We visited an integrator who is equipping one training centre, where operators drive a two-armed torso robot from a distance. They need an upper-body master suit: a wearable two-arm exoskeleton with force feedback, gloves and a stereo headset, on its own training stand. They expect to take six a year.

**Feel and movement**
- The operator must feel up to 22 N at each hand, in brief contacts and long holds, and 3 N at each fingertip.
- Arm joints must follow 150 degrees per second.
- Arms lift 150 degrees forward and 45 sideways, elbows fold 120, and the head turns 50 each way.

**Wearers**
- Shoulder heights run from 1.38 to 1.50 m, and shoulder centres from 350 to 400 mm apart. Upper-arm length must adjust by 20 mm and forearm length by 25 mm.
- Sessions last an hour, so the suit's weight must not rest on the wearer, who may lean into the waist with 500 N.
- With the power off, the wearer must still be able to move and get out.

**Site**
- The integrator's desk unit supplies 48 V, 10 A at most and 300 W on average, and absorbs returned energy. Its cable has a seven-pin M20 round plug that also carries CAN and the stop circuit. Video has its own cable.
- The wearer, with both hands in gloves, must be able to stop the motors, and so must a helper behind. One failed switch must not keep them live.
- The footing may cover 500 x 400 mm behind the wearer. The floor may be drilled.
- Two people carry the suit and stand in, so 40 kg at most.
- The room is dry and indoors. No grease may reach clothing.

**Cost and making**
The works cost should stay under 40,000 euros a suit. We are a small robotics workshop with two fitters and no budget for moulds.

## Design

**What 22 N at the hand asks of the arm**

1. **Load cases.** At the longest settings the palm is 654 mm from the shoulder and 363 mm from the elbow. The hand force asks 22 x 0.654 = 14.4 N m and 22 x 0.363 = 8.0 N m. The arm's own weight adds an estimated 11 and 3 N m. So the shoulder needs about 25 N m and the elbow about 11, as does arm rotation with the elbow bent.

**Keeping the weight off the wearer**

2. **A post, not a backpack.** The worn part comes to an estimated 13.3 kg, too much for an hour on the hips. It hangs on a steel post, 50 mm square with a 2 mm wall.

3. **An anchored foot.** At the highest setting the belt is 1.16 m above the floor. A free-standing base would have to reach 500 x 1.16 / (29.5 x 9.81) = 2.0 m ahead of the centre of mass to resist the leaning wearer. A 420 x 360 mm plate on four floor anchors does it instead. The 45 mm stub bends at its foot under 500 x 1.152 = 576 N m; over 4,500 mm³ that is 128 MPa, against a yield of 235.

4. **Spine.** Two 22 x 3 mm aluminium tubes join belt, back plate and neck. Each takes 250 N at 285 mm, or 71 N m. At the drilled section, with about 440 mm³ left, that is 162 MPa, against a yield of about 240. Steel sleeves keep the screws from crushing the tubes.

**Axes that follow a shoulder**

5. **Order of axes.** Abduction lies behind the shoulder and flexion beside it; they meet at the shoulder's centre. The group is turned 17 degrees forward, like the shoulder blade. Upper-arm rotation could run in a ring round the arm, on its true axis, but the ring would press against the ribs. I put it inside the link, 78 mm outboard. The soft cuffs and the swing of the wearer's elbow take up the offset.

6. **Elbow.** Its axis lies 12 mm ahead of both links, so that they fold to 140 degrees.

**Eight drums on one pattern**

7. **Reducer.** The forearm's type of planetary gear motor is 102 mm long before a bearing for the joint is added, and its tooth play would be felt at each reversal. A complete shoulder drum with a strain wave set is 94 mm long. The shoulder has the high-torque make of size 17, which carries about 1.3 x 24 = 31 N m lasting. The plain make's 24 would just miss the 25 needed, and a larger drum would cost sideways lift at the neck pivots. Size 14 gives 7.8 at elbow and arm rotation, too little for the long hold. Size 17 would carry it, but would make the elbow drum 74 mm across instead of 65. It must go in there and at arm rotation, whose link tube then grows too. Both drums, the tube and its covers have to be worked out anew for it, and the shoulder's reducer and motor must then be checked against the heavier arm's load.

8. **Motor.** At 100 to 1, 180 degrees per second is 3,000 rpm. The shoulder's frameless motor gives 0.42 N m, or 42 N m before losses. With about a third lost, 42 x 0.67 = 28 N m are left, so the motor sets the shoulder's lasting torque; at elbow and arm rotation the reducer does. The drive boards' limit of 5.6 A sets the peak: 34 N m at the shoulder, 28 at elbow and arm rotation. Component sets in our own housings serve the cost aim better than finished actuators.

9. **Output bearing.** The abduction bearing is worst loaded: about 25 N m from the arm, plus 57 N at 134 mm, makes 33 N m. On a 32.7 mm roller circle that is 2 x 33 / 0.0327 = 2.0 kN, against a rating of 3.83 kN. The bearing is sealed, to keep grease off clothing.

10. **Sensing.** Strain gauges under each flexspline's floor read joint torque behind the output bearing, which takes the side loads. A rod through the hollow rotor shaft carries the output's magnet to an encoder under the cap.

**A forearm in the way of its own axis**

11. **Open ring.** A drum cannot sit where the forearm is, and a closed ring has to be threaded over the hand. An arc of 79 teeth, cut from a wheel of 126, runs in eight grooved rollers. An 18-tooth pinion gives 7 to 1: 0.6 x 7 = 4.2 N m before losses and 300 / 7 = 43 rpm, or 257 degrees per second. Two roller rows 14.5 mm apart hold it against tilting.

**Hands and head**

12. **Wrist and head are sensed, not driven.** This saves motors and cost. Both use ball-bearing pivots with magnetic encoders; the strut's 24 mm lift is free and not read.

13. **Head turn.** Its axis passes through the skull, so the headband turns on a curved rail, 70 degrees each way, through a carriage with four rollers.

14. **Fingers.** Ten bus servos work the thimbles through equal 13 mm cranks. At the thimble's end, 50 mm from its pivot, 0.18 N m gives 3.6 N. The thimbles are open at the tip and strapped, so a finger of any length fits.

**Fitting the next wearer**

15. The post moves in 25 mm steps. The shoulder carriers swing 10 degrees outward, which sets the shoulder centres 340 to 416 mm apart. Sliding units in the link tubes add up to 26 mm to the upper arm, and set the forearm from 20 mm shorter to 10 longer. A guide screw in a closed keyway stops each unit from turning or dropping out; a pinch screw locks it.

**Power, leads and stopping**

16. Ten drive boards lie near their motors: two in the back housing and eight behind the links. Leads cross the joints in free loops, gripped by combs and grommets.

17. A latching button on the back unit serves the helper, and a pedal behind the right heel serves the wearer. A small foot switch has a single contact, which could stick and keep the motors live. This pedal, 100 x 160 mm, has two that open positively, in series; the button has two as well. Both devices are in one loop with the desk unit. When it opens, an electronic switch and the relays each cut the motors. There are no brakes.

**Making six a year without moulds**

- Drum housings, eyes, hubs, clamp rings and caps, beams, shoulder blocks, link tubes, forearm sleeves, ring carriages, yokes: 7075-T6, milled or turned. Reducer and bearing seats need true bores, and each piece must be reachable from two sides, apart from its cross holes.
- Back housing and carriers: milled 6061-T6. Back plate and brackets: laser-cut 6061-T6. Back lid, lumbar and ring plates: laser-cut 5052.
- Spine tubes: 6061, bent as T4, then aged to T6 and drilled.
- Shafts, pins, pinions: turned stainless 303; pinions are hobbed. Encoder rods are cut from ground 303 rod, cup washers by laser from 304.
- Toothed arc: 7075, turned and hobbed as a full ring, then cut and hard anodised.
- Stand: S235, cut, welded and coated.
- Covers, cradles, ring shells, wrist brackets, hand pieces, headset and linkage: PA12, printed in powder; pivot seats are reamed afterwards.
- Harness: cut webbing and padding.
- Drive, hand and power boards: FR4 with reflowed parts.
- Bought: reducers, motors, bearings, encoders, gauges, servos, display, buckles, stop devices, connectors.

**Assembly and service**

1. Build each drum from its output: bearing, hub, eye, reducer, motor housing.
2. Slide in the stator and lock it with set screws; add encoder rod and cap. The stator comes out again to reach the reducer's screws.
3. Anchor the stand; hang back unit and spine.
4. Join the shoulder drums by block and beam; mount them on the carriers.
5. Add tubes, elbow units and covers. As a unit slides into its tube, draw its motor lead out through the tube's side.
6. Run each arc into its rollers, slide in the forearm units, then add wrists and gloves.
7. Fit head linkage, headset and harness; lift off the rear covers to lay the other leads.
8. Zero the encoders and try all three stops.

**Check against the brief**

- 22 N at the hand: brief contacts are within peak ratings (25 N m against 34, 11 against 28). Long holds are not shown at the shoulder: 25 N m against 28 leaves a tenth, on estimates of arm weight and losses. Torque and heat over an hour must be measured, and a stronger motor fitted if they fall short. Long holds are missed at elbow and arm rotation (11 against 7.8). Wrist moments are not fed back, so a push on the palm is felt at the wrist; will that do, or must the wrists be driven?
- 3 N at the fingertip: 3.6 N at the thimble's end, before friction. A fingertip more than 60 mm from the pivot gets less than 3 N; to be tested. On a long hand, 205 mm, the middle fingertip lies about 98 mm out, 48 mm beyond the thimble, where 0.18 N m would give only 0.18 / 0.098 = 1.8 N: missed. The thimbles need ends that slide out to each fingertip, and the servos must give 3 x 0.098 = 0.29 N m lasting, plus friction, which may make the gloves heavier; their room between the cranks is to be checked.
- 150 degrees per second: the forearm is set for 240, within its motor's 257, and the drums for 180; to be tested under load.
- Arm movement: met, with 170 forward if the arm leans outward to pass the neck pivots, 55 sideways (45 at the widest shoulder setting, which tilts the drums by 10 and leaves no margin) and, as drawn, 140 at the elbow. The thicker elbow drum and upper link will take some of that fold, so the 120 must be checked again. The neck pivots prevent more sideways lift.
- Head turn: the rail gives 70 degrees, of which a level head can use an estimated 60; to be tested, also with the head tilted.
- Shoulder height: met, 1,365 to 1,522 mm at every width, since the widest setting lowers the shoulders by 18 mm. The lowest hole pair is not counted, since the post would meet the stub's weld.
- Shoulder width and arm lengths: met, 340 to 416 mm, and 26 and 30 mm of adjustment.
- Weight off the wearer: missed for the headset and part of its linkage, which the head carries, and partly for the gloves, which hang on undriven wrists. Balancing them would take springs at neck, strut and nod pivot, and driven wrists; may the head carry an estimated 0.9 kg for the hour, and each hand 0.3 kg, or more with the stronger servos?
- 500 N lean: to be tested; stresses as above. Fatigue at the stub's weld and the edges of the spine's holes must be worked out first.
- Moving with power off: to be tested. Nothing locks, but the reducers and the shorted motors resist, and a raised arm sinks. The force needed must be worked out from the reducers' back-driving torque. Getting out: to be tested, as one gloved hand must open the other's straps; if it can't, they need pull loops.
- 48 V: met, the motors' rating. 10 A at most and 300 W average: to be tested. The motor fuses allow 2 x (4 + 3) = 14 A, so the drive boards need a shared current limit. Returned energy goes back through the supply socket; to be tested.
- Plug: M20 and seven pins, as yours, with CAN and stop loop. The pedal's cable must join yours inside it; may we rewire it? Video: met, by its own cable.
- Stops: the wearer's reach to the pedal is to be tested. One failed switch: met; button and pedal have two contacts each, in series in the stop loop, and electronic switch and relays cut the motors separately.
- Footing: met, 420 x 360 mm.
- Mass: estimated at 29.5 kg, to be weighed; 15 % more would still pass.
- Grease: seals to be tested; the forearm's open arc and pinion have none and must run dry; their wear is to be tested.
- Cost: not costed; quotes must be added up before release. One drum pattern, component reducers, undriven wrists and mould-free covers serve it.

The model that follows still has size 14 reducers at elbow and arm rotation, and the old finger servos and thimbles. We won't release it for making until all three are changed. We also need your answers on the wrists, the plug and the weight of headset and gloves by then.

design.py (build123d, millimetres) builds the pieces and their assembly, and ends with product, the parts list, where each made piece names the folder of its shop programs. Its other words: bodies: what moves as one, the first standing still; joins: how the copies of a body hold; joints: a tree, each at 0 in the pose drawn; stops: copies that meet at the end of a range; loops: pins that close a linkage; couples: gears, screws, belts and cables; cables: drawn only; order: each copy with the way it comes from, and how far; show: about six seconds of the product at work; stands: false if it is held, hung or bolted down; mounted: what a wall, door or bench holds; yearly: how many are made in a year; spec: the ratings, loads, sizes and flows of such a product; drives: what moves each axis; tools: tool points with their payload. Part 1 of 5:

FILE: design.py
"""Copying master suit: a two-arm force-feedback exoskeleton with gloves and a stereo headset, on its training stand."""
import itertools
import math
from collections import defaultdict, namedtuple
from contextlib import contextmanager

from build123d import *


# ---- Skeleton. In an arm's frames X points outboard and Z up the link; side is +1 for the left arm and -1 for the right.
SHOULDER_X, SHOULDER_Z = 170, 1440  # centre of the wearer's shoulder
SCAPULA = 17  # the whole shoulder is turned forward by this angle
ABDUCTOR_BACK = 121  # from the shoulder centre back to the abduction drum
LINK_OUT = 78  # the upper link runs this far outboard of the abduction axis
BEAM_RISE = 13  # the shoulder beam climbs toward the back
UPPER_ARM, FOREARM = 265, 245  # shoulder to elbow, elbow to ring
ELBOW_LEAD = 12  # the elbow axis lies ahead of both links, so that they fold to 140 degrees
WRIST_DROP = 46  # ring to wrist centre
Arm = namedtuple("Arm", "abduction flexion rotation elbow forearm wrist deviation")
POSE = {-1: Arm(25, 4, 32, 22, -28, 4, 0), 1: Arm(22, 17, 21, 21, 10, -5, -3)}
# Each joint's own travel from a hanging arm. Abduction ends on its stop short of the neck pivots; the arm goes overhead by flexion
TRAVEL = Arm((-30, 55), (-50, 170), (-90, 90), (0, 140), (-80, 90), (-60, 60), (-30, 20))
CURL = {-1: (30, 32, 32, 32, 10), 1: (52, 54, 52, 50, 10)}  # index, middle, ring, little finger, thumb
FINGER_TRAVEL = (-20, 80)

# ---- Units as sold: strain wave sets, stop button, stop pedal, shoulder screw
# A strain wave set: the circular spline's diameter, width, bolt circle and screws; length over all; pitch diameter of the teeth; the output boss and its bolt circle;
# how far the input hub stands above the spline, its diameter and its bore
Gear = namedtuple("Gear", "d width pcd screws length teeth boss bolts proud hub shaft")
SIZE_14, SIZE_17 = Gear(50, 6, 44, 6, 28.5, 35.56, 23, 17, 4, 14.6, 6), Gear(60, 6.5, 54, 12, 32.5, 43.18, 27.2, 19, 4.6, 18.8, 8)
RATIO, CUP_BORE, GEAR_HOLE = 100, 11, 3.5  # both sizes: reduction, bore of the output boss, screw holes
EMERGENCY_STOP_D = 16  # threaded body in the hole
EMERGENCY_STOP_COLLAR = 20  # collar diameter
EMERGENCY_STOP_COLLAR_H = 5  # collar height
EMERGENCY_STOP_HEAD = 30  # mushroom head diameter
EMERGENCY_STOP_HEAD_H = 14  # head height
EMERGENCY_STOP_RISE = 27  # head's top above the panel, without a key
EMERGENCY_STOP_TRAVEL = 4  # travel to the latch
EMERGENCY_STOP_KEY_D = 0  # lock barrel in the head, 0 for twist release
EMERGENCY_STOP_PANEL = 2  # panel thickness that it is drawn for
EMERGENCY_STOP_MAX_PANEL = 3.5  # thickest panel
EMERGENCY_STOP_NUT = 20  # fixing ring diameter
EMERGENCY_STOP_NUT_H = 4  # fixing ring height
EMERGENCY_STOP_DEEP = 28  # depth behind the panel's front, without solder tabs
EMERGENCY_STOP_BLOCK_W = 8.8  # width of one contact block
EMERGENCY_STOP_BLOCK_L = 17.8  # length of the contact blocks
EMERGENCY_STOP_BLOCKS = 2  # contact blocks side by side
EMERGENCY_STOP_SCREW = 0  # head of a terminal screw, turned from behind (0: solder tabs)
EMERGENCY_STOP_TERM_W = 2.8  # solder tab's width (0: screw terminals)
EMERGENCY_STOP_TERM_T = 0.5  # solder tab's thickness
EMERGENCY_STOP_TERM_L = 6  # solder tab's length
PEDAL, PEDAL_BASE_L, PEDAL_FLOOR, PEDAL_HINGE, PEDAL_TRAVEL, PEDAL_CABLE = (100, 136, 55), 160, 3, (61, 47), 2.8, 7  # width, length and height; its pin's y and z
PEDAL_SCREWS, PEDAL_GLAND = [(x, y) for x in (-43, 43) for y in (-74, 74)], (76, 10)
SHOULDER_SCREW_D = 8  # shoulder diameter, h8
SHOULDER_SCREW_L = 12  # shoulder length, +0.25 / 0
SHOULDER_SCREW_M = 6  # thread, major diameter
SHOULDER_SCREW_PITCH = 1  # thread pitch
SHOULDER_SCREW_B = 11  # thread length below the shoulder, neck included
SHOULDER_SCREW_NECK = 4.58  # neck diameter between thread and shoulder
SHOULDER_SCREW_NECKW = 2.6  # neck length, without thread
SHOULDER_SCREW_RELIEF = 2  # grinding relief under the head, where the shoulder doesn't guide
SHOULDER_SCREW_HEAD = 13  # head diameter
SHOULDER_SCREW_K = 5.5  # head height
SHOULDER_SCREW_HEX = 4  # hexagon socket, across flats
SHOULDER_SCREW_SOCKET = 3.3  # socket depth

# ---- Drums, along their own z from the output face. All eight hold the same bearings; the shoulder's have the larger reducer and the longer motor.
Drum = namedtuple("Drum", "name body motor cover lug_z gear stack rated peak")  # stack: the stator's length; torques in N m
SHOULDER = Drum("Shoulder", 74, 68, 84, 16, SIZE_17, 14, 28, 34)
ELBOW, ROLL = Drum("Elbow", 65, 58, 72, 22, SIZE_14, 8, 7.8, 28), Drum("Roll", 58, 58, 0, 0, SIZE_14, 8, 7.8, 28)
FIT, LEAD_IN = 0.02, 0.4  # play of a pilot, and its chamfer
EYE_WEB, EYE_H, EYE_WALL, EYE_BOSS, SPOKE = 5, 16, 2.5, 31, 7
LUG_R, LUG_W, LUG_PITCH = 52, 20, (12, 18)  # the eye's lug, which carries the next link on four M4
BLEND, SHOULDER_BLEND = 3.5, 20  # where a lug or foot runs into its drum; a shoulder's eye carries the whole arm
FOOT_R, FOOT_Z, FOOT_PITCH = 44, 29, (12, 14)  # the housing's foot, likewise
ELBOW_FOOT_PITCH, ELBOW_FOOT_L, KEY_DEPTH = 28, 38, 1.5  # the elbow's foot lies in a groove of the roll flange
ROLL_FLANGE, SLIDE_PLAY = 4, 0.1  # the roll unit slides in its tube until the mouth is pinched
COVER_H = 6
ROLLER_D, ROLLER_OD, ROLLER_B, ROLLER_PITCH, ROLLER_Z = 25, 41, 8, 32.7, 9.5  # crossed roller bearing
NOSE_D, CLAMP_ID, CLAMP_T, CLAMP_PCD = 52, 35, 2.5, 47  # its seat and clamp ring
HUB_PILOT, SHIM_T = 9, 0.2  # a friction shim between hub and flexspline carries their torque
DOWEL, DOWEL_L, DOWEL_IN, DOWEL_PITCH = 3, 8, 4.5, 19  # a pair keys each hub, and each flange at the shoulder
STOP_TOOTH, STOP_ROOM = 7, 2  # a tooth in each eye meets a lug on its clamp ring, this many degrees past the range
EYE_AT_REST = {"abduction": -90, "flexion": -90 - BEAM_RISE, "elbow": 180}  # on the hanging left arm, from the housing's foot
ROLL_STOP_R, ROLL_STOP_W, ROLL_STOP_HALF, ROLL_STOP_Z = 24.2, 3.6, 12, 2.4  # the roll unit's lug runs in a groove of its flange
CUP_Z, CUP_ROOM, CUP_LIP, WASHER_T, SPLINE_SEAT = 20, 1, (37.5, 19.3), 1.5, 3.5  # room round the cup; the lip behind the bearing, its bore and top
GAUGE_T, GAUGE_HOLE, GAUGE_R, GAUGE_ANGLE = 0.5, 2, 10.4, 120  # a ring of gauges lies under each cup's floor; its lead runs out through hub and eye
GEAR_Z = 16.5
# From here up the heights are those of a slim drum; at the shoulder everything stands higher by the length that its reducer has more.
MOTOR_TOP, MOTOR_FLOOR = 75, 48.5
SHAFT_D, SHAFT_BORE, SHAFT_TOP = 6, 3.2, 71  # hollow rotor shaft
BALL_OD, BALL_B, BALL_Z = 12, 4, 50.5  # its two ball bearings
STATOR_D, STATOR_ID, STATOR_TOP, WINDING, STATOR_ROOM, STATOR_SCREW_Z = 50, 35, 70, 4, 47.6, 66  # frameless motor
ROTOR_D, ROTOR_BORE, ROTOR_OVER, ROTOR_SEAT = 33.8, 26, 2, 12  # the magnets stand out of the stator at each end
CAP_TOP, CAP_T, CAP_SEAT, CAP_RIM = 84, 3.2, 80, 2
LEAD_HOLE, LEAD_Z, LEAD_R = 5, 78, 19
CAP_TURN = {"abduction": 60, "flexion": 120, "elbow": -120}  # where the lead leaves each cap on the left arm, from the housing's foot
TUBE_HOLE = 9  # for the lead of the motor in a link tube
ROD_D, ROD_Z = 2.5, (2, 76)  # carries the output's magnet through the rotor shaft
ENCODER_D, ENCODER_H, ENCODER_PCD, MAGNET_D, MAGNET_H = 16, 4, 8, 6, 2.5

# ---- Shoulder beam and block, in the flexion drum's frame
BEAM_END, BEAM_H, BEAM_Z, BEAM_WEB, BEAM_CHANNEL, BEAM_WALL, BEAM_FRONT = 178, 40, (11, 42), 6, 20.4, 2.4, 6
BEAM_FLANGE = 74  # the flanges begin here, so that the leads on the upper cover pass when the arm swings back
ROW_Y, ROW_START, ROW_PITCH, ROW_COUNT, ROW_USED = 16.2, 79, 7, 14, (7, 8, 9, 10)  # rows of holes set the shoulder's depth
CLIP_X, CLIP_SCREWS, CLIP_SEAT, CLIP_Z = (78, 112), (88, 102), 31.5, 36  # a clip in the beam's channel holds supply and bus cable against its walls
BLOCK_T = LINK_OUT - SHOULDER.lug_z + BEAM_Z[0] - LUG_R

# ---- Links. Covers and cradles are drawn about their middle, with +Y toward the back.
TUBE_D, TUBE_ID, TUBE_L, TUBE_TOP = 65, 58, 135, 5
WAIST_D, WAIST_L, WAIST_RAMP = 61, 74, 4  # the tube is thin between the screws of its covers
EAR_L, EAR_W, EAR_R, EAR_SCREW, SLIT, SLIT_L = 10, 17, 40.5, 36, 3, 27  # the slit mouth grips the sliding unit
UPPER_SLIDE, FORE_SLIDE = (0, 26), (-20, 10)  # how much longer each link can be set
GUIDE_Z, GUIDE_DOG, KEYWAY, KEYWAY_DEPTH = -121, (3.5, 1.5), 3.6, 1.8  # the dog point of a screw in each tube runs in a closed keyway
COVER_MID, COVER_L, COVER_WALL = 110, 104, 2.2
COVER_FRONT, COVER_SIDE, COVER_SEAM, COVER_REAR, COVER_STEP, COVER_INBOARD, COVER_BEVEL = 35, 37, 8, 62, 31, 27, 21
COVER_SCREW_Z, CORNER_SCREW_X, TRAY_POST_X = 46, -5, 17
TRAY_Y, TRAY_T, BOSS_H, BOARD_Z = 33, 2.5, 3, 25  # two drive boards stand behind each tube
Cuff = namedtuple("Cuff", "r straps width")
UPPER_CUFF, FORE_CUFF = Cuff(50, (0,), 80), Cuff(41, (-25, 25), 38)
CRADLE_T, CRADLE_WRAP, CRADLE_SLOT = 3, 56, 46
WEBBING = 1.5
BOARD_T, BOARD_CORNER, BOARD_HOLE = 1.6, 2, 2.7
DRIVE_BOARD, DRIVE_HOLES = (44, 42), [(-18.5, -17.5), (18.5, 17.5)]
HAND_BOARD, HAND_HOLES = (72, 20), [(-32, -5), (32, -5)]
POWER_BOARD, POWER_HOLES = (92, 88), [(x, y) for x in (-42, 42) for y in (-40, 40)]
DRIVE_PLUGS = {"supply": (-9.4, -17.1), "motor": (1.2, -17.1), "bus": (10, 17.4), "sensors": (-1, 17.4), "gauge": (-11.5, 17.4), "glove": (-18, 17.4)}  # the first two take their wires from the side
LANES = {"supply": (DRIVE_PLUGS["supply"][0], 6), "motor": (DRIVE_PLUGS["motor"][0], 4), "bus": (11.2, 5), "gauge": (-17, 1.6)}  # where each cable crosses a drive board's end, and its size
PORT_LANES = {"supply": (4, -3.5), "motor": (-3, 3), "bus": (4, 4), "gauge": (-3, -3)}  # where each cable crosses a port of the back housing, both ways from its middle
GRIP = 0.9  # combs and grommets squeeze a cable to this share of its size
POWER_PLUGS = {"supply": (-5, -38), "desk": (7, -39.6), "stop": (0, 39), "head": (40.5, -9), "arm": (31, 35), "abduction": (22, 35), "bus": (10.5, 39.6)}  # the last three on both sides
HAND_PLUGS, SERVO_PLUG_PITCH, PLUG_H = {"supply": (-30.4, 5.6), "encoders": (28, 6.4), "servos": (0, -6.5)}, 11, 5.9

# ---- Forearm drive and wrist ring, about the ring's centre; +X is the back of the hand
MODULE, ARC_TEETH, PINION_TEETH, BACKLASH = 1, 126, 18, 0.08
RING_OUT = MODULE * (ARC_TEETH + PINION_TEETH) / 2
ARC_R, ARC_TOP, TEETH_Z, ARC_KEPT = (54.5, 60.5), 13.2, (1.2, 7.2), 79  # toothed arc, and how many of the full ring's teeth it keeps
ARC_HALF = 180 * ARC_KEPT / ARC_TEETH  # each end lies in the middle of a gap
VEE, VEE_Z = 1.2, (-3, 11.5)  # it has a V rail below and above the teeth on each side, so that two rows of rollers hold it against tilting
ARC_SCREW_R, ARC_SCREWS, BRACKET_SCREWS = 57.5, (-50, 0, 50), (73, 107)
WHEEL_BORE, WHEEL_D, WHEEL_B, WHEEL_ROOT, WHEEL_ANGLE, WHEEL_SPACER = 4, 13, 6, 11, 16, 5.5  # grooved rollers
CARRIAGE_Z, NECK_D, NECK_TOP, SLEEVE_FLOOR, SLEEVE_TOP, SLEEVE_ID, SLEEVE_PILOT = (15, 21), 44, 38, 4, 100, 54, 20
GEARMOTOR_D, GEARMOTOR_L, GEARMOTOR_PCD, GEARMOTOR_BOSS, GEARMOTOR_SHAFT, GEARMOTOR_REACH = 36, 102, 28, 22, 8, 20
PINION_HUB, PINION_TOP, PINION_SCREW_Z = 15, 16, 11.5
RING_R, RING_H, RING_CORNER, RING_EDGE, RING_END, RING_END_R = (52, 87), 26, 60, 9, 106, 22
TROUGH_R, TROUGH_HALF = (74.4, 82.7), 113.5  # the trough's radius beside the lower rollers, and beside the pinion
RING_PLATE_T, RING_PLATE_R, RING_PLATE_HALF = 3, 82.5, 113
DUCT_R, DUCT_Z, DUCT_D, RING_PORT = 78.6, -6.8, 5.6, 55  # the glove's cable runs through the ring
DUCT_BAY = (50, 64)  # between these angles the duct is as wide as the plate's recess, and the cable turns into its port
RING_SCREWS = [(87.5, 27, 7), (79, 108, -3)]  # radius, angle and seat of the shell's screws, on both sides
RING_SEAM_X, SEAM, SEAM_DEPTH = 14, 0.8, 0.6

# ---- Sensing pivots of wrists and head, along z from the face of the turning part
PIVOT_H, PIVOT_STUB = 18, 6
Pivot = namedtuple("Pivot", "d stop_r stop_half stop_h stop_at")  # the boss, and the two stops of the turning part: their radii, half angle, height and places
HEAD_PIVOT, WRIST_PIVOT = Pivot(34, (11.6, 16.8), 35, 5, (0, 180)), Pivot(28, (10.9, 13.9), 7, DOWEL_L - DOWEL_IN, (90, 270))
PIVOT_BORE, PIVOT_OD, PIVOT_B, PIVOT_Z, PIN_END, READER_D = 10, 19, 7, 2.5, 9.5, 20

# ---- Glove, about the wrist centre; +X is the back of the hand and the fingers point to -Z
YOKE_X, YOKE_Y, YOKE_H, YOKE_END, YOKE_CORNER, BRACKET_FOOT = 27, 40, 15, -17, 11, 5
PALM_X = (27.5, 31)
PALM = [(13, 0, 0), (46, -12, 6), (71, -33, 6), (71, -72, 4), (45, -79, 3)]  # half outline: y, z, corner
SERVO_AT, SERVO, SERVO_SHAFT, SERVO_LUG = (37, -58), (23, 12, 22), 6, 2.8
SERVO_HOLES = (-SERVO_SHAFT - SERVO_LUG, SERVO[0] - SERVO_SHAFT + SERVO_LUG)
CRANK, LINK_L, LINK_SLOPE, LINK_OFFSET = 13, 54, 25, 5.5  # crank, link and thimble make a parallelogram
KNUCKLE = (SERVO_AT[0] - LINK_L * math.sin(math.radians(LINK_SLOPE)), SERVO_AT[1] - LINK_L * math.cos(math.radians(LINK_SLOPE)))
FINGER_PITCH, TONGUE, FINGER_PIN, PRINT_PLAY = 23, 5, 2, 0.3
FINGER_BORE, THUMB_BORE, THIMBLE_WALL, THIMBLE_BACK, THIMBLE_Z = 20.4, 25.4, 1.6, 1, (-10, -50)  # open below and at the tip: a strap holds a finger of any length
FINGER_STRAP_Z, FINGER_STRAP_W, FINGER_STRAP_T = -33, 9, 1
SHELL_ROWS = [(-9, 44, 43), (-28, 48, 52), (-48, 51, 61), (-68, 51.5, 65), (-84, 50, 62), (-97, 47, 54)]  # z, half width, crown
SHELL_WALL, SHELL_SCREWS, SHELL_SEAT, SHELL_NOTCH = 2, (-52, -68), 57, (14, -86)
SCOOP_SCREWS, SCOOP_Z, SCOOP_SEAT = (-21.5, 21.5), -12.3, 40  # two more screws hold the shell at the wrist
HAND_BOARD_AT = (33.5, -25)
THUMB_AT, THUMB_TURN = (-48, 46, 47), 160  # the thumb's drive rides on the hand plate, to follow the wrist and meet the index
THUMB_ARM_Y, THUMB_SCREWS, THUMB_SEAT = (63, 71), [(21.5, -42), (21.5, -64)], 66
PALM_STRAP_Z, PALM_STRAP_W, PALM_BAR_Y = -62, 15, 30.5

# ---- Back unit and stand; y runs backward, heights are taken from the shoulder
PLATE_Y, PLATE_T = 164, 8
BACK_OUTLINE = [(126, -30, 10), (150, -160, 16), (104, -245, 16)]  # half outline: x, z, corner
CARRIER_PIVOT, CARRIER_T, CARRIER_PAD, CARRIER_CLAMP, CARRIER_SWING = (85, -225), 14, (10, 42), 80, 10  # swings outward from the narrowest shoulders
BOX_W, BOX_Z, BOX_D, BOX_WALL, BOX_FLOOR, BOX_SIDE, LID_T, SPACER_H = 110, (-245, -30), 44, 3, 4, 7, 2, 3
BOX_SCREWS = [(x, z) for x in (-36, 36) for z in (-75, -225)]
LID_SCREWS = [(x * (BOX_W - BOX_SIDE) / 2, z) for x in (-1, 1) for z in (-36, -128, -239)]
BOX_BOARDS, POWER_BOARD_Z, BOX_PORT = [(-24, -108), (24, -108)], -176, (-100, 24)
BRACKET_Y, BRACKET_Z, BRACKET_T, BRACKET_ARMS, ARM_H, ARM_SCREWS = (256, 344), (-195, -32), 8, (-58, -166), 28, (184, 202)
BRACKET_BOLTS, BRACKET_WINDOW = [(318, -60), (318, -170)], (300, -116, 42, 54)
POST, POST_WALL, POST_Y, POST_TOP, LUG_T, LUG_L = 50, 2, 397, 1720, 3, 82
STUB, STUB_L, POST_FOOT, POST_STEP, POST_BOLTS = 45, 450, 100, 25, (50, 200)  # the post slides on a stub with a row of holes, 100 up or down
POST_HOLES, POST_SLEEVE = (8.2, 12.2), (8.4, 12, 47)  # a sleeve through the wide holes lets each bolt clamp one wall of the post to one of the stub
BASE, BASE_T, BASE_MARGIN = (420, 360), 8, 25
PEDAL_AT = (-100, -98)  # on the base plate, behind the wearer's right heel
SPINE_D, SPINE_WALL, SPINE_BEND, SPINE_LEAN, SPINE_TOP = 22, 3, 66, 10, (140, 85)
SPINE_PATH = [132, (SPINE_BEND, -11), 72, (SPINE_BEND, 11), 212, (SPINE_BEND, 90), 92]
SPINE_Y, SPINE_BOLTS, LUMBAR_BOLTS = 138, (-48, -95), (-348, -400)
CRUSH_SLEEVE, SLEEVE_HOLE, LUMBAR_SINK = {4: 6, 5: 7}, 7.2, 1  # sleeves keep M4 and M5 from flattening a spine tube; the M4 heads sink into it

# ---- Harness. A path lists straight lengths and (radius, angle) bends.
BELT_Z, BELT_W, BELT_R, BELT_BACK, BELT_PAD, PAD_T = -380, 50, 110, 92, 96, 6
LUMBAR_T, LUMBAR_Z, LUMBAR_EAR = 4, (-420, -333), (172, -314)
BUCKLE_BARS, BAR = 72, 3.5
BAR_LOOP = [(1.8, -180), 2, (4, -40), 2, (5.5, 40)]  # the webbing goes round a bar, and is sewn back on itself
WEAVE = [(2, -60), 2.8, (3.3, 120), 2.8, (2, -60)]  # over the middle bar of a slider
STRAP_W, STRAP_PAD_W, STRAP_X, STRAP_TOP = 40, 62, 148, (52, 62)  # each strap hangs under the end of a spine tube
STRAP_UPPER, STRAP_LOWER, STRAP_TAIL = [10, (70, 45), 74, (85, 88), 2], [22, (110, 62)], 190

# ---- Headset, about the top edge of its face, and the linkage that reads the head
VISOR_AT, VISOR_TILT = (-243, 214), 12
VISOR, VISOR_EDGE, VISOR_WALL, VISOR_BULGE = (192, 88, 118), 11, 2.5, 8
NOTCH, NOTCH_X, PLUG_X, PLUG_Y = (66, 26, 32), -23, (-8, -40), 16
KNOB_AT = (62, -54)
BAND_END, BAND_H, BAND_WALL, BAND_RIM, BAND_SEAM_Y, SENSOR_LEAD = 298, 44, 4, 13, 252, 3
BAND_SCREWS, HEAD_SINK = (-24, -96), 0.6  # small screws in visor and neck lids lie this far below the skin
# The back of the band is a half circle about the head's own axis, with a V rail on which the head turns through a carriage of four rollers
YAW_Y, RAIL_R, RAIL_Z, RAIL_T, RAIL_PLAY, RAIL_WHEELS = BAND_END - VISOR[0] / 2, 101.7, (-43, -15), 2.4, 0.15, 14
SADDLE_R, SADDLE_HALF, SCALE, READ_HEAD, READ_HEAD_AT = (106, 112), 19, (10, 1.3), (14, 10, 5), 9  # the carriage's plate; the magnetic scale on the rail, and its reader
NOD_AT, NOD_COVER_T, NOD_COVER_PCD = (333, -24), 5, 27
DISPLAY = (160, 46, 72)
NECK_AT, NECK_X, NECK_BOX = (-30, 106), 108, (125, 172)
BOW_D, BOW_BACK, BOW_RISE = 16, 168, 12
STRUT_Y, BARREL_D, BARREL_L, SLIDER_D, SLIDER_TOP, LIFT, LIFT_PIN_Z = 115, 28, 96, 18, 102, 12, 56
TAIL_D, BARREL_FLOOR = 9, 19  # the slider's tail runs in the barrel's foot, past the pivot pin, so that the strut slides under a slanting push
HEAD_TRAVEL = {"neck pitch": (-15, 25), "neck roll": (-15, 15), "strut turn": (-15, 15), "head nod": (-25, 15), "head yaw": (-70, 70)}

PITCH = {1.6: 0.35, 2: 0.4, 2.5: 0.45, 3: 0.5, 4: 0.7, 5: 0.8, 6: 1, 8: 1.25}  # ISO coarse threads
CLEAR = {1.6: 1.8, 2: 2.4, 2.5: 2.9, 3: 3.4, 4: 4.5, 5: 5.5, 6: 6.6, 8: 9}
X, Y, Z, HERE, CUT = Vector(1, 0, 0), Vector(0, 1, 0), Vector(0, 0, 1), Location(), Mode.SUBTRACT


# ======================================================================== features
def polar(r, angle, *z):
    return (r * math.cos(math.radians(angle)), r * math.sin(math.radians(angle)), *z)


def circle_of(pcd, z, count=6, start=30):
    return [polar(pcd / 2, start + 360 * k / count, z) for k in range(count)]


def frame(origin, x_dir, z_dir):
    return Plane(Vector(origin), Vector(x_dir), Vector(z_dir)).location


def facing(origin, z_dir):
    return Plane(Vector(origin), z_dir=Vector(z_dir)).location


def both_halves(half):
    return [*half, *[(-p[0], *p[1:]) for p in reversed(half)]]


def chamfered(profile):
    """A turned profile of (r, z) points; a third number breaks that corner."""
    out = []
    for before, p, after in zip([profile[-1], *profile], profile, [*profile[1:], profile[0]]):
        steps = [(q, p[2] / math.dist(p[:2], q[:2])) for q in (before, after)] if len(p) > 2 else [(p, 0)]
        out += [(p[0] + (q[0] - p[0]) * t, p[1] + (q[1] - p[1]) * t) for q, t in steps]
    return out


def outline(points):
    """A polygon; a third number rounds that corner."""
    with BuildSketch() as shape:
        Polygon(*[p[:2] for p in points], align=None)
        for p in points:
            if len(p) > 2 and p[2]:
                fillet(shape.vertices().sort_by_distance((*p[:2], 0))[0], p[2])
    return shape.sketch


def sector(r0, r1, a0, a1, corner=0, web=0):
    """Part of a ring, less half a web along each side."""
    ends = [(r, a + way * math.degrees(math.asin(web / 2 / r))) for r in (r0, r1) for a, way in ((a0, 1), (a1, -1))]
    a, b, c, d = [polar(*e) for e in ends]
    with BuildSketch() as shape:
        with BuildLine():
            ThreePointArc(a, polar(r0, (a0 + a1) / 2), b)
            Line(b, d)
            ThreePointArc(d, polar(r1, (a0 + a1) / 2), c)
            Line(c, a)
        make_face()
        if corner:
            fillet(shape.vertices(), corner)
    return shape.sketch


def raised(sketch, lo, hi, at=HERE, mode=Mode.ADD):
    extrude(at * Pos(0, 0, lo) * sketch, amount=hi - lo, dir=Plane(at).z_dir, mode=mode)


def prism(points, lo, hi, at=HERE, mode=Mode.ADD):
    raised(outline(points), lo, hi, at, mode)


def block(x, y, z, corner=0, at=HERE, mode=Mode.ADD):
    prism([(x[0], y[0], corner), (x[1], y[0], corner), (x[1], y[1], corner), (x[0], y[1], corner)], min(z), max(z), at, mode)


def span(width, middle=0):
    return (middle - width / 2, middle + width / 2)


def turned(profile, at=HERE, mode=Mode.ADD):
    revolve(at * Plane.XZ.location * outline(chamfered(profile)), Axis(at.position, Plane(at).z_dir), mode=mode)


def disc(d, lo, hi, at=HERE, mode=Mode.ADD, bore=0):
    turned([(bore / 2, lo), (d / 2, lo), (d / 2, hi), (bore / 2, hi)], at, mode)


SIDE, FRONT = frame((0, 0, 0), Y, X), frame((0, 0, 0), X, -Y)  # sketches in (y, z) along x, and in (x, z) along -y
Drilling = namedtuple("Drilling", "kind d at along depth")


def holes(kind, d, spots, along, depth):
    """kind: drill, ream or thread go through; flat is a counterbore, sink a blind drilling, tap a blind thread, dowel a blind reamed hole."""
    return [Drilling(kind, d, Vector(spot), along, depth) for spot in spots]


def dowel_holes(spots, along, first):
    """first: in the piece that takes the dowels first, tight and deeper; the other slips over them."""
    return holes("dowel", DOWEL if first else DOWEL + FIT, spots, along, (DOWEL_IN if first else DOWEL_L - DOWEL_IN) + 0.2)


def drilled(piece, *groups):
    """Cuts the holes. The piece keeps their list, and its shape before them, for its programs."""
    every, tools, undrilled = [hole for group in groups for hole in group], [], piece.part
    for kind, d, at, along, depth in every:
        r, tip = d / 2, [(0, depth)]
        if kind == "sink":
            tip = [(0, depth + 0.364 * r)]
        if kind == "dowel":
            tip = [(r - 0.1, depth), (r - 0.1, depth + 0.6), (0, depth + 0.6 + 0.364 * (r - 0.1))]
        if kind == "tap":
            core, deep = (d - PITCH[d]) / 2, depth + 2 * PITCH[d]
            tip = [(core, depth), (core, deep), (0, deep + 0.364 * core)]
        with BuildPart() as tool:
            turned([(0, 0), (r, 0), (r, depth), *tip], facing(at, along))
        tools.append(tool.part)
    add(tools, mode=CUT)
    part = piece.part
    part.holes, part.undrilled = every, undrilled
    return part


def cut_teeth(teeth, lo, hi, half_angle=180):
    """Involute teeth at 20 degrees, one of them on +X."""
    pitch_r, step = MODULE * teeth / 2, 360 / teeth
    base, root, tip = pitch_r * math.cos(math.radians(20)), pitch_r - 1.25 * MODULE, pitch_r + 1.05 * MODULE
    involute = lambda r: math.tan(math.acos(base / r)) - math.acos(base / r)
    half = lambda r: math.degrees((math.pi * MODULE / 2 + BACKLASH) / 2 / pitch_r - involute(pitch_r) + involute(max(r, base)))
    flank = (root, pitch_r - 0.1 * MODULE, tip)
    with BuildSketch() as gap:
        with BuildLine():
            for way in (-1, 1):
                ThreePointArc(*[polar(r, way * half(r)) for r in flank])
            Line(polar(root, -half(root)), polar(root, half(root)))
            Polyline(polar(tip, -half(tip)), (tip + MODULE, 0), polar(tip, half(tip)))
        make_face()
    angles = [a for k in range(teeth) if abs(a := step * (k + 0.5) - 180) < half_angle + step]
    extrude([Pos(0, 0, lo) * Rot(0, 0, a) * gap.face() for a in angles], amount=hi - lo, dir=Z, mode=CUT)


def walked(path, aside=0):
    """The stations (x, y, heading) of a path that starts along +X and bends to the left, each with the middle of the piece before it."""
    x = y = heading = 0
    beside = lambda x, y, a: (x + polar(aside, a + 90)[0], y + polar(aside, a + 90)[1])
    out = [(None, beside(x, y, heading), heading)]
    for leg in path:
        if isinstance(leg, tuple):
            r = math.copysign(leg[0], leg[1])
            cx, cy = x + polar(r, heading + 90)[0], y + polar(r, heading + 90)[1]
            on = lambda a: (cx + polar(r, a - 90)[0], cy + polar(r, a - 90)[1])
            middle, heading = beside(*on(heading + leg[1] / 2), heading + leg[1] / 2), heading + leg[1]
            x, y = on(heading)
        else:
            middle, x, y = None, x + polar(leg, heading)[0], y + polar(leg, heading)[1]
        out.append((middle, beside(x, y, heading), heading))
    return out


def station(path, k=-1):
    _, at, heading = walked(path)[k]
    return Pos(*at) * Rot(0, 0, heading)


def traced(stations):
    for (_, a, _), (middle, b, _) in zip(stations, stations[1:]):
        ThreePointArc(a, middle, b) if middle else Line(a, b)


Band = namedtuple("Band", "path width thickness holes", defaults=[()])  # a hole: its leg of the path, how far along and across, diameter


def on_band(band, leg, along, across=0):
    """A place on a straight leg, with Z through the thickness."""
    return station(band.path, leg) * frame((along, 0, across), X, Y)


def make_band(band):
    """Webbing, padding or sheet that follows a path; its thickness lies to the left of it."""
    near, far = walked(band.path), walked(band.path, band.thickness)
    with BuildPart() as strip:
        with BuildSketch():
            with BuildLine():
                traced(near)
                traced(far)
                Line(near[0][1], far[0][1])
                Line(near[-1][1], far[-1][1])
            make_face()
        extrude(amount=band.width / 2, both=True)
        for *place, d in band.holes:
            disc(d, 0, band.thickness, on_band(band, *place), CUT)
    return strip.part


# ======================================================================== units as their makers draw them
def make_circular_spline(gear):
    with BuildPart() as ring:
        Cylinder(gear.d / 2, gear.width, align=(Align.CENTER, Align.CENTER, Align.MIN))
        chamfer(ring.edges().filter_by(GeomType.CIRCLE), 0.01 * gear.d)
        Hole(0.501 * gear.teeth)  # the fine teeth (0.2 to 1 mm high) are drawn as smooth faces
        with PolarLocations(gear.pcd / 2, gear.screws):
            Hole(GEAR_HOLE / 2)
    return ring.part


def cup_wall(gear):
    return 0.012 * gear.teeth


def cup_depth(gear):
    return gear.length - gear.proud - gear.width


def make_flexspline(gear):
    r, t, low, b = 0.4965 * gear.teeth, cup_wall(gear), -cup_depth(gear), gear.boss / 2
    with BuildPart() as cup:
        with BuildSketch(Plane.XZ):
            with BuildLine():
                Polyline((0, low), (b, low), (b, low + t / 2), (r - 4 * t, low + t / 2), (r - t / 2, low + 4 * t), (r - t / 2, -t), (r, 0), (r, gear.width),
                         (r - 1.5 * t, gear.width), (r - 1.5 * t, -t), (r - 1.5 * t, low + 4.5 * t), (r - 4.5 * t, low + 1.5 * t), (b, low + 1.5 * t), (b, low + 7 * t), (0, low + 7 * t), close=True)
            make_face()
        revolve(axis=Axis.Z)
        Hole(CUP_BORE / 2)
        with PolarLocations(gear.bolts / 2, 6):
            Hole(GEAR_HOLE / 2)
    return cup.part


def hub_screws(gear, r):
    """The two set screws of a wave generator: each one's place at radius r, and the way that it comes from."""
    return [(way * r + Z * (gear.width + gear.proud / 2), way) for way in (X, -Y)]


def make_wave_generator(gear):
    ball, mid = 0.07 * gear.teeth, 0.41 * gear.teeth  # balls of the thin bearing and their circle; its ellipse (a few tenths) isn't drawn
    up = (Align.CENTER, Align.CENTER, Align.MAX)
    with BuildPart() as plug:
        with Locations((0, 0, gear.width - 0.3)):
            Cylinder(0.475 * gear.teeth, gear.width - 0.3, align=up)
        with BuildSketch(Plane.XY.offset(gear.width)):  # gap between the races, where the balls show
            Circle(mid + 0.4 * ball)
            Circle(mid - 0.4 * ball, mode=Mode.SUBTRACT)
        extrude(amount=-gear.width / 2, mode=Mode.SUBTRACT)
        with Locations((0, 0, gear.width / 2)):
            with PolarLocations(mid, 23):
                Sphere(ball / 2)
        with Locations((0, 0, gear.width + gear.proud)):
            Cylinder(gear.hub / 2, gear.width + gear.proud, align=up)
            Hole(gear.shaft / 2)
        for spot, way in hub_screws(gear, 0):
            disc(3, 0, gear.hub / 2, facing(spot, way), CUT)
    return plug.part


def make_emergency_stop_body():
    with BuildPart() as body:
        Cylinder(EMERGENCY_STOP_COLLAR / 2, EMERGENCY_STOP_COLLAR_H, align=(Align.CENTER, Align.CENTER, Align.MIN))
        fillet(body.edges().group_by(Axis.Z)[-1], 1.2)
        Cylinder(EMERGENCY_STOP_D / 2, EMERGENCY_STOP_MAX_PANEL + EMERGENCY_STOP_NUT_H + 2, rotation=(180, 0, 0), align=(Align.CENTER, Align.CENTER, Align.MIN))
        with Locations((0, 0, EMERGENCY_STOP_COLLAR_H)):
            Cylinder(0.41 * EMERGENCY_STOP_D + 0.15, 2 * EMERGENCY_STOP_TRAVEL + 2, mode=Mode.SUBTRACT)  # the head's stem slides here
    return body.part


def make_emergency_stop_head():
    with BuildPart() as head:
        with Locations((0, 0, EMERGENCY_STOP_RISE - EMERGENCY_STOP_HEAD_H / 2)):
            Cylinder(EMERGENCY_STOP_HEAD / 2, EMERGENCY_STOP_HEAD_H)
        fillet(head.edges().group_by(Axis.Z)[-1], 0.5 * EMERGENCY_STOP_HEAD_H)
        fillet(head.edges().group_by(Axis.Z)[0], 1.5)
        with Locations((0, 0, EMERGENCY_STOP_COLLAR_H - 0.8)):
            Cylinder(0.41 * EMERGENCY_STOP_D, EMERGENCY_STOP_RISE - EMERGENCY_STOP_COLLAR_H - 2, align=(Align.CENTER, Align.CENTER, Align.MIN))
        if EMERGENCY_STOP_KEY_D:
            with Locations((0, 0, EMERGENCY_STOP_RISE - 1)):
                Cylinder(EMERGENCY_STOP_KEY_D / 2, 5, align=(Align.CENTER, Align.CENTER, Align.MIN))
            with Locations((0, 0, EMERGENCY_STOP_RISE + 4)):
                Box(2, 0.55 * EMERGENCY_STOP_KEY_D, 6, mode=Mode.SUBTRACT)  # keyway
        else:
            with BuildSketch(Plane.XY.offset(EMERGENCY_STOP_RISE)):  # arrows that show the way to turn
                for a in (0, 120, 240):
                    SlotArc(CenterArc((0, 0), 0.19 * EMERGENCY_STOP_HEAD, a, 60), 0.035 * EMERGENCY_STOP_HEAD)
                    with Locations(Location((0.19 * EMERGENCY_STOP_HEAD * math.cos(math.radians(a)), 0.19 * EMERGENCY_STOP_HEAD * math.sin(math.radians(a)), 0), (0, 0, a + 30))):
                        RegularPolygon(0.07 * EMERGENCY_STOP_HEAD, 3)
            extrude(amount=-0.7, mode=Mode.SUBTRACT)
    return head.part


def make_emergency_stop_nut():
    with BuildPart() as nut:
        with Locations((0, 0, -EMERGENCY_STOP_PANEL - EMERGENCY_STOP_NUT_H / 2)):
            Cylinder(EMERGENCY_STOP_NUT / 2, EMERGENCY_STOP_NUT_H)
            with PolarLocations(EMERGENCY_STOP_NUT / 2, 12):
                Cylinder(0.05 * EMERGENCY_STOP_NUT, EMERGENCY_STOP_NUT_H, mode=Mode.SUBTRACT)
            Cylinder(EMERGENCY_STOP_D / 2, EMERGENCY_STOP_NUT_H, mode=Mode.SUBTRACT)
    return nut.part


def make_emergency_stop_contacts():
    top = -EMERGENCY_STOP_MAX_PANEL - EMERGENCY_STOP_NUT_H - 2
    with BuildPart() as contacts:
        with Locations((0, 0, top - 3)):
            Box(EMERGENCY_STOP_COLLAR, EMERGENCY_STOP_COLLAR, 6)  # coupling on the body's end
        fillet(contacts.edges().filter_by(Axis.Z), 2)
        with Locations((0, 0, (top - 6 - EMERGENCY_STOP_DEEP) / 2)):
            with GridLocations(EMERGENCY_STOP_BLOCK_W, 0, EMERGENCY_STOP_BLOCKS, 1):
                Box(EMERGENCY_STOP_BLOCK_W - 0.3, EMERGENCY_STOP_BLOCK_L, EMERGENCY_STOP_DEEP + top - 6)
        if EMERGENCY_STOP_SCREW:
            with GridLocations(EMERGENCY_STOP_BLOCK_W, EMERGENCY_STOP_BLOCK_L, EMERGENCY_STOP_BLOCKS, 2):
                with Locations((0, 0, 8 - EMERGENCY_STOP_DEEP)):
                    Box(4.5, 12, 4.5, mode=Mode.SUBTRACT)  # the wire goes in at the block's end
            with GridLocations(EMERGENCY_STOP_BLOCK_W, EMERGENCY_STOP_BLOCK_L - 10, EMERGENCY_STOP_BLOCKS, 2):
                with Locations((0, 0, -EMERGENCY_STOP_DEEP)):
                    Cylinder(EMERGENCY_STOP_SCREW / 2 + 0.5, 6, mode=Mode.SUBTRACT)
                with Locations((0, 0, 2.2 - EMERGENCY_STOP_DEEP)):
                    Cylinder(EMERGENCY_STOP_SCREW / 2, 2.4)  # terminal screw, sunk
                with Locations((0, 0, 1 - EMERGENCY_STOP_DEEP)):
                    Box(EMERGENCY_STOP_SCREW, 1, 1.6, mode=Mode.SUBTRACT)
        else:
            with Locations((0, 0, -EMERGENCY_STOP_DEEP - EMERGENCY_STOP_TERM_L / 2)):
                with GridLocations(EMERGENCY_STOP_BLOCK_W, EMERGENCY_STOP_BLOCK_L - 1.6 * EMERGENCY_STOP_TERM_W, EMERGENCY_STOP_BLOCKS, 2):
                    Box(EMERGENCY_STOP_TERM_W, EMERGENCY_STOP_TERM_T, EMERGENCY_STOP_TERM_L)
    return contacts.part


def make_pedal_base():
    wide, long, high = PEDAL
    with BuildPart() as base:
        block(span(wide), span(PEDAL_BASE_L), (0, PEDAL_FLOOR), 6)
        block(span(wide - 7), span(long - 8, 1), (0, high - 11))  # the switch's housing
        block(span(wide - 16), span(7, PEDAL_HINGE[0]), (0, high - 4.8))
        disc(4, *span(wide - 1), SIDE * Pos(*PEDAL_HINGE))
        disc(PEDAL_CABLE + 5, PEDAL_HINGE[0], PEDAL_GLAND[0], facing((0, 0, PEDAL_GLAND[1]), Y))
        return drilled(base, holes("drill", CLEAR[4], [(*p, 0) for p in PEDAL_SCREWS], Z, PEDAL_FLOOR))


def make_pedal():
    wide, long, high = PEDAL
    with BuildPart() as pedal:
        block(span(wide), span(long), (high - 15, high - 1), 5)
        fillet(pedal.edges().group_by(Axis.Z)[-1], 2)
        block(span(wide - 5), span(long, 2.5), (high - 15, high - 4), mode=CUT)
        for k in range(-3, 4):  # grip ribs
            block(span(wide - 14), span(2.5, k * long / 12 - long / 8), (high - 1.5, high))
        disc(4.2, *span(wide), SIDE * Pos(*PEDAL_HINGE), CUT)
    return pedal.part


def make_shoulder_screw_screw():
    down = (Align.CENTER, Align.CENTER, Align.MAX)
    with BuildPart() as screw:
        with Locations((0, 0, SHOULDER_SCREW_L + SHOULDER_SCREW_K)):
            Cylinder(SHOULDER_SCREW_HEAD / 2, SHOULDER_SCREW_K, align=down)
        chamfer(screw.edges().group_by(Axis.Z)[-1], 0.04 * SHOULDER_SCREW_HEAD)
        with BuildSketch(Plane.XY.offset(SHOULDER_SCREW_L + SHOULDER_SCREW_K)):
            RegularPolygon(SHOULDER_SCREW_HEX / 2, 6, major_radius=False)
        extrude(amount=-SHOULDER_SCREW_SOCKET, mode=Mode.SUBTRACT)
        with Locations((0, 0, SHOULDER_SCREW_L)):
            Cylinder(0.47 * SHOULDER_SCREW_D, SHOULDER_SCREW_RELIEF, align=down)
        with Locations((0, 0, SHOULDER_SCREW_L - SHOULDER_SCREW_RELIEF)):
            Cylinder(SHOULDER_SCREW_D / 2, SHOULDER_SCREW_L - SHOULDER_SCREW_RELIEF, align=down)  # the ground shoulder
        chamfer(screw.edges().group_by(Axis.Z)[0], 0.03 * SHOULDER_SCREW_D)
        Cylinder(SHOULDER_SCREW_NECK / 2, SHOULDER_SCREW_NECKW, align=down)
        with Locations((0, 0, -SHOULDER_SCREW_NECKW)):
            Cylinder(SHOULDER_SCREW_M / 2, SHOULDER_SCREW_B - SHOULDER_SCREW_NECKW, align=down)  # the thread, at its major diameter
        chamfer(screw.edges().group_by(Axis.Z)[0], 0.6 * SHOULDER_SCREW_PITCH)
    return screw.part


# ======================================================================== drums
def rise(drum):
    return drum.gear.length - SIZE_14.length


def spline_z(drum):
    return CUP_Z + cup_depth(drum.gear)


def drum_outline(d, reach, blend=BLEND):
    """A drum with its lug or foot along +X."""
    with BuildSketch() as shape:
        Circle(d / 2)
        Rectangle(reach, LUG_W, align=(Align.MIN, Align.CENTER))
        fillet([v for v in shape.vertices() if 0 < v.X < d / 2 and abs(v.Y) > 1], blend)
    return shape.sketch


def lug_spots(drum):
    return [(LUG_R, y, z) for y in span(LUG_PITCH[0]) for z in span(LUG_PITCH[1], drum.lug_z)]


def foot_spots(drum):
    if drum is ELBOW:
        return [(FOOT_R + KEY_DEPTH, 0, z) for z in span(ELBOW_FOOT_PITCH, FOOT_Z)]
    return [(FOOT_R, y, z) for y in span(FOOT_PITCH[0]) for z in span(FOOT_PITCH[1], FOOT_Z)]


LUG_DOWELS, FOOT_DOWELS = [(LUG_R, 0, z) for z in span(DOWEL_PITCH, SHOULDER.lug_z)], [(FOOT_R, 0, z) for z in span(DOWEL_PITCH, FOOT_Z)]


def hub_dowels(drum, z=ROLLER_Z):
    return circle_of(drum.gear.bolts, z, 2, 0)


def cover_spots(drum, z):
    return circle_of(drum.body - 11, z, 3, 0)


def eye_recess(drum):
    """Room for the clamp ring round the boss that bears on the inner ring"""
    disc(drum.body - 2 * EYE_WALL, EYE_WEB, EYE_H, mode=CUT)
    turned([(0, EYE_WEB), (EYE_BOSS / 2, EYE_WEB), (EYE_BOSS / 2, ROLLER_Z), (HUB_PILOT / 2, ROLLER_Z, LEAD_IN), (HUB_PILOT / 2, ROLLER_Z - 3), (0, ROLLER_Z - 3)])


def eye_holes(drum, bottom):
    rod, lead = holes("drill", ROD_D + 0.05, [(0, 0, ROLLER_Z - 3)], -Z, ROLLER_Z - 3 - bottom), holes("drill", GAUGE_HOLE, [polar(GAUGE_R, GAUGE_ANGLE, ROLLER_Z)], -Z, ROLLER_Z - bottom)
    return holes("thread", 3, circle_of(drum.gear.bolts, ROLLER_Z), -Z, ROLLER_Z - bottom) + rod + lead + dowel_holes(hub_dowels(drum), -Z, True)


def make_output_eye(drum):
    with BuildPart() as eye:
        raised(drum_outline(drum.body, LUG_R, SHOULDER_BLEND if drum is SHOULDER else BLEND), 0, EYE_H)
        block((drum.body / 2 + 1, LUG_R), span(LUG_W), (EYE_H, drum.lug_z + LUG_PITCH[1] / 2 + 5))
        eye_recess(drum)
        for k in range(1, 5) if drum is SHOULDER else range(6):  # windows between the spokes; at the shoulder the web is whole on the lug's side
            raised(sector(EYE_BOSS / 2 + 1.5, drum.body / 2 - 5, 60 * k, 60 * k + 60, 2.6, SPOKE), 0, EYE_WEB, mode=CUT)
        skirt = drum.body / 2 - EYE_WALL
        block((-skirt - 2, 3.5 - skirt), span(STOP_TOOTH), (EYE_WEB, EYE_H), 1)  # stop tooth, with a relief at each root
        for y in span(STOP_TOOTH + 3.2):
            disc(3.2, EYE_WEB, EYE_H, Pos(1 - skirt, y), CUT)
        return drilled(eye, eye_holes(drum, 0), holes("thread", 2, cover_spots(drum, 0), Z, EYE_WEB), holes("tap", 4, lug_spots(drum), -X, 8), dowel_holes(LUG_DOWELS if drum is SHOULDER else [], -X, True))


FLANGE_SCREW_Z = 0.5  # the heads lie under the clamp ring


def flange_spots(z):
    return [(ELBOW_LEAD, y, z) for y in span(ELBOW_FOOT_PITCH)]


def roll_stop(half_angle, width):
    with BuildSketch() as slot:
        with BuildLine(mode=Mode.PRIVATE):
            arc = CenterArc((0, 0), ROLL_STOP_R, 180 - half_angle, 2 * half_angle)
        SlotArc(arc, width)
    return slot.sketch


def make_roll_flange():
    with BuildPart() as flange:
        disc(ROLL.body, -ROLL_FLANGE, EYE_H)
        eye_recess(ROLL)
        raised(roll_stop(ROLL_STOP_HALF + TRAVEL.rotation[1] + STOP_ROOM, ROLL_STOP_W + 0.6), ROLL_STOP_Z - 0.4, EYE_WEB, mode=CUT)
        block(span(LUG_W + 0.1, ELBOW_LEAD), span(ROLL.body), (-ROLL_FLANGE, KEY_DEPTH - ROLL_FLANGE), mode=CUT)
        return drilled(flange, eye_holes(ROLL, -ROLL_FLANGE), holes("drill", CLEAR[4], flange_spots(ROLLER_Z), -Z, ROLLER_Z + ROLL_FLANGE),
                       holes("flat", 7.5, flange_spots(ROLLER_Z), -Z, ROLLER_Z - FLANGE_SCREW_Z))


NOSE_Z = ROLLER_Z + 0.1  # clamp ring and eye press the bearing's rings, and stay off housing and hub


def spline_spots(drum, z):
    return circle_of(drum.gear.pcd, z, drum.gear.screws, 180 / drum.gear.screws)

def make_gear_housing(drum):
    floor, r, room = spline_z(drum), drum.gear.d / 2, round(drum.gear.teeth / 2 + CUP_ROOM, 1)
    lo, hi, lip = GEAR_Z, floor + SPLINE_SEAT, CUP_LIP[0] / 2
    with BuildPart() as housing:
        if drum is ROLL:
            disc(drum.body - SLIDE_PLAY, lo, hi)
        else:
            raised(drum_outline(drum.body, foot_spots(drum)[0][0]), lo, hi)
        if drum is ELBOW:
            block((drum.body / 2 + 1, FOOT_R + KEY_DEPTH), span(LUG_W), span(ELBOW_FOOT_L, FOOT_Z))
        disc(NOSE_D, NOSE_Z, lo)
        seat, cup = ROLLER_Z + ROLLER_B, [(lip, CUP_LIP[1]), (room, CUP_LIP[1]), (room, floor)] if drum is SHOULDER else [(lip, floor)]
        turned([(0, NOSE_Z), (ROLLER_OD / 2 + LEAD_IN, NOSE_Z), (ROLLER_OD / 2, NOSE_Z + LEAD_IN), (ROLLER_OD / 2, seat), (lip, seat), *cup, (r, floor), (r, hi - LEAD_IN), (r + LEAD_IN, hi), (0, hi)], mode=CUT)
        for k in range(1, 6 if drum is ELBOW else 0):  # lightening pockets
            raised(sector(lip + 1.7, drum.motor / 2 - 1.5, 60 * k - 30, 60 * k + 30, 3.2, 7), seat + 3, hi, mode=CUT)
        return drilled(housing, holes("tap", 3, spline_spots(drum, floor), -Z, 7), holes("tap", 2.5, circle_of(CLAMP_PCD, NOSE_Z), Z, 6.5),
                       holes("tap", 4, foot_spots(drum), -X, 8) if drum is not ROLL else [], dowel_holes(FOOT_DOWELS if drum is SHOULDER else [], -X, True))


BALL_TOP, STATOR_SCREWS = BALL_Z + 2 * BALL_B, (60, 180, 300)
ROLL_Z = FOOT_R + ROLL_FLANGE - UPPER_ARM  # the roll unit's output face, from the flexion axis
UPPER_KEYWAY, FORE_KEYWAY = [[GUIDE_Z - LUG_R - z + longer for longer in slide] for z, slide in ((ROLL_Z, UPPER_SLIDE), (-FOREARM, FORE_SLIDE))]


def keyway(ends, floor):
    """On the +X side of a unit that slides in a link tube. It ends where the guide screw's point does."""
    with BuildSketch() as slot:
        with Locations((0, sum(ends) / 2)):
            SlotOverall(ends[1] - ends[0] + GUIDE_DOG[0] + 0.1, KEYWAY, rotation=90)
    raised(slot.sketch, floor, TUBE_ID / 2, SIDE, CUT)


def spline_top(drum):
    """Like all heights of the motor's side, it counts from the drum's rise."""
    return spline_z(drum) + drum.gear.width - rise(drum)


def motor_housing_profile(drum):
    """A slim one slides in the link tube, as the roll unit's gear housing does."""
    gear, r, stator = drum.gear, drum.motor / 2 - (FIT if drum is SHOULDER else SLIDE_PLAY / 2), STATOR_TOP - drum.stack
    lo, seat, teeth = spline_z(drum) + SPLINE_SEAT + 0.2 - rise(drum), spline_top(drum), round(gear.teeth / 2, 1)
    floor = [(STATOR_D / 2 + FIT, stator), (STATOR_ROOM / 2, stator), (STATOR_ROOM / 2, BALL_TOP)] if stator > BALL_TOP else [(STATOR_D / 2 + FIT, BALL_TOP)]
    return [(gear.d / 2, lo, LEAD_IN), (r, lo, 0.5), (r, MOTOR_TOP, 0.5), (STATOR_D / 2 + FIT, MOTOR_TOP, LEAD_IN), *floor,
            (BALL_OD / 2 + FIT / 2, BALL_TOP, LEAD_IN), (BALL_OD / 2 + FIT / 2, BALL_Z), (BALL_OD / 2 - 1, BALL_Z), (BALL_OD / 2 - 1, BALL_Z - 1.3),
            (gear.hub / 2 + 0.7, BALL_Z - 1.3), (gear.hub / 2 + 0.7, seat + 0.7), (teeth, seat + 0.7), (teeth, seat), (gear.d / 2, seat)]


def cap_spots(drum, z):
    return circle_of(drum.motor - 2 * CAP_RIM, z)


def make_motor_housing(drum):
    boss, stator = round(drum.gear.hub + 5.2), STATOR_TOP - drum.stack
    with BuildPart() as housing:
        turned(motor_housing_profile(drum))
        disc(STATOR_ROOM, MOTOR_FLOOR, BALL_TOP, mode=CUT, bore=boss)  # room for the end windings
        if drum is SHOULDER:  # the long stator's seat, and pockets beside it for the spline's screws
            disc(STATOR_D + 2 * FIT, stator, BALL_TOP, mode=CUT, bore=boss)
            for k in range(drum.gear.screws):
                block((STATOR_ROOM / 2 - 3, drum.gear.pcd / 2 + 3.2), span(6.4), (MOTOR_FLOOR, MOTOR_TOP), 3.1, Rot(0, 0, (k + 0.5) * 360 / drum.gear.screws), CUT)
        if drum is ROLL:
            keyway(UPPER_KEYWAY, TUBE_ID / 2 - KEYWAY_DEPTH)
        radial = [holes("thread", 3, [polar(drum.motor / 2, a, STATOR_SCREW_Z)], Vector(polar(-1, a)), (drum.motor - STATOR_D) / 2 + 0.2) for a in STATOR_SCREWS]
        return drilled(housing, holes("flat", 5.8, [] if drum is SHOULDER else spline_spots(drum, stator), -Z, stator - MOTOR_FLOOR),
                       holes("drill", CLEAR[3], spline_spots(drum, MOTOR_FLOOR), -Z, MOTOR_FLOOR - spline_top(drum)), holes("tap", 2, cap_spots(drum, MOTOR_TOP), -Z, 6), *radial)


def cap_profile(drum):
    lo, r = MOTOR_TOP, drum.motor / 2 - (0.2 if drum is ROLL else 0)
    return [(0, CAP_TOP - CAP_T), (STATOR_ROOM / 2, CAP_TOP - CAP_T), (STATOR_ROOM / 2, lo - 1), (STATOR_D / 2, lo - 1, 0.3), (STATOR_D / 2, lo), (r, lo, 0.5), (r, CAP_TOP, 0.8), (0, CAP_TOP)]


ENCODER_SEAT = CAP_TOP - 1.8


def make_cap(drum):
    """The roll unit's lead leaves through the top, the others' through the rim."""
    with BuildPart() as cap:
        turned(cap_profile(drum))
        lead = holes("drill", LEAD_HOLE, [(LEAD_R, 0, CAP_TOP)], -Z, CAP_T) if drum is ROLL else holes("drill", LEAD_HOLE, [(drum.motor / 2, 0, LEAD_Z)], -X, (drum.motor - STATOR_ROOM) / 2 + 0.5)
        return drilled(cap, holes("drill", CLEAR[2] - 0.2, cap_spots(drum, CAP_TOP), -Z, CAP_TOP - MOTOR_TOP), holes("flat", 4.8, cap_spots(drum, CAP_TOP), -Z, CAP_TOP - CAP_SEAT),
                       holes("drill", CLEAR[1.6], circle_of(ENCODER_PCD, CAP_TOP, 3), -Z, CAP_T), holes("flat", 3.3, circle_of(ENCODER_PCD, CAP_TOP, 3), -Z, CAP_TOP - ENCODER_SEAT), lead)


HUB_TOP, ROTOR_TOP = CUP_Z - SHIM_T, STATOR_TOP + ROTOR_OVER
ROTOR_HUB_PROFILE = [(SHAFT_D / 2 - 0.015, BALL_TOP, 0.3), (SHAFT_D / 2 + 1, BALL_TOP), (SHAFT_D / 2 + 1, ROTOR_TOP - ROTOR_SEAT), (ROTOR_BORE / 2 - 0.015, ROTOR_TOP - ROTOR_SEAT, LEAD_IN),
                     (ROTOR_BORE / 2 - 0.015, ROTOR_TOP), (ROTOR_BORE / 2 + 1, ROTOR_TOP), (ROTOR_BORE / 2 + 1, ROTOR_TOP + 1), (SHAFT_D / 2 - 0.015, ROTOR_TOP + 1)]


def hub_profile(gear):
    return [(2, ROLLER_Z - 2.5), (HUB_PILOT / 2 - FIT, ROLLER_Z - 2.5, LEAD_IN), (HUB_PILOT / 2 - FIT, NOSE_Z), (ROLLER_D / 2, NOSE_Z, LEAD_IN), (ROLLER_D / 2, ROLLER_Z + ROLLER_B),
            (EYE_BOSS / 2, ROLLER_Z + ROLLER_B), (EYE_BOSS / 2, CUP_Z - 1), (gear.boss / 2, CUP_Z - 1), (gear.boss / 2, HUB_TOP), (CUP_BORE / 2 - FIT / 2, HUB_TOP),
            (CUP_BORE / 2 - FIT / 2, CUP_Z + 2.5, LEAD_IN), (2, CUP_Z + 2.5)]


def shaft_profile(gear):
    """The wave generator stops on the collar; a step on that bears on the lower bearing's inner ring."""
    lo, r, race = MOTOR_FLOOR + 0.5 - gear.width - gear.proud, gear.shaft / 2, SHAFT_D / 2 + 1
    collar = [(r + 1, MOTOR_FLOOR), (r + 1, MOTOR_FLOOR + 0.4), (race, MOTOR_FLOOR + 0.4)] if r + 1 > race else [(race, MOTOR_FLOOR)]
    return [(SHAFT_BORE / 2, lo), (r, lo, 0.3), (r, MOTOR_FLOOR), *collar, (race, BALL_Z), (SHAFT_D / 2, BALL_Z), (SHAFT_D / 2, SHAFT_TOP, 0.3), (SHAFT_BORE / 2, SHAFT_TOP)]


def clamp_ring_holes():
    return holes("drill", CLEAR[2.5], circle_of(CLAMP_PCD, CLAMP_T / 2), -Z, CLAMP_T)


def make_clamp_ring(drum, joint):
    """Its lug fills the arc that the eye's tooth must not enter. It is turned over for the right arm."""
    lo, hi = getattr(TRAVEL, joint)
    middle, half = EYE_AT_REST[joint] - (lo + hi) / 2, 180 - (hi - lo) / 2 - STOP_ROOM
    with BuildPart() as ring:
        with BuildSketch() as plan:
            Circle(NOSE_D / 2)
            add(sector(NOSE_D / 2 - 2, drum.body / 2 - EYE_WALL - 0.3, middle - half, middle + half, 0.3, STOP_TOOTH))
            fillet([v for v in plan.vertices() if abs(Vector(v).length - NOSE_D / 2) < 0.01 and abs(v.Y) > 0.01], 1.6)
            Circle(CLAMP_ID / 2, mode=CUT)
        extrude(amount=CLAMP_T / 2, both=True)
        return drilled(ring, clamp_ring_holes())


def make_roll_clamp_ring():
    with BuildPart() as ring:
        disc(NOSE_D, *span(CLAMP_T), bore=CLAMP_ID)
        raised(roll_stop(ROLL_STOP_HALF, ROLL_STOP_W), ROLL_STOP_Z - ROLLER_Z + CLAMP_T / 2, -CLAMP_T / 2)
        return drilled(ring, clamp_ring_holes())
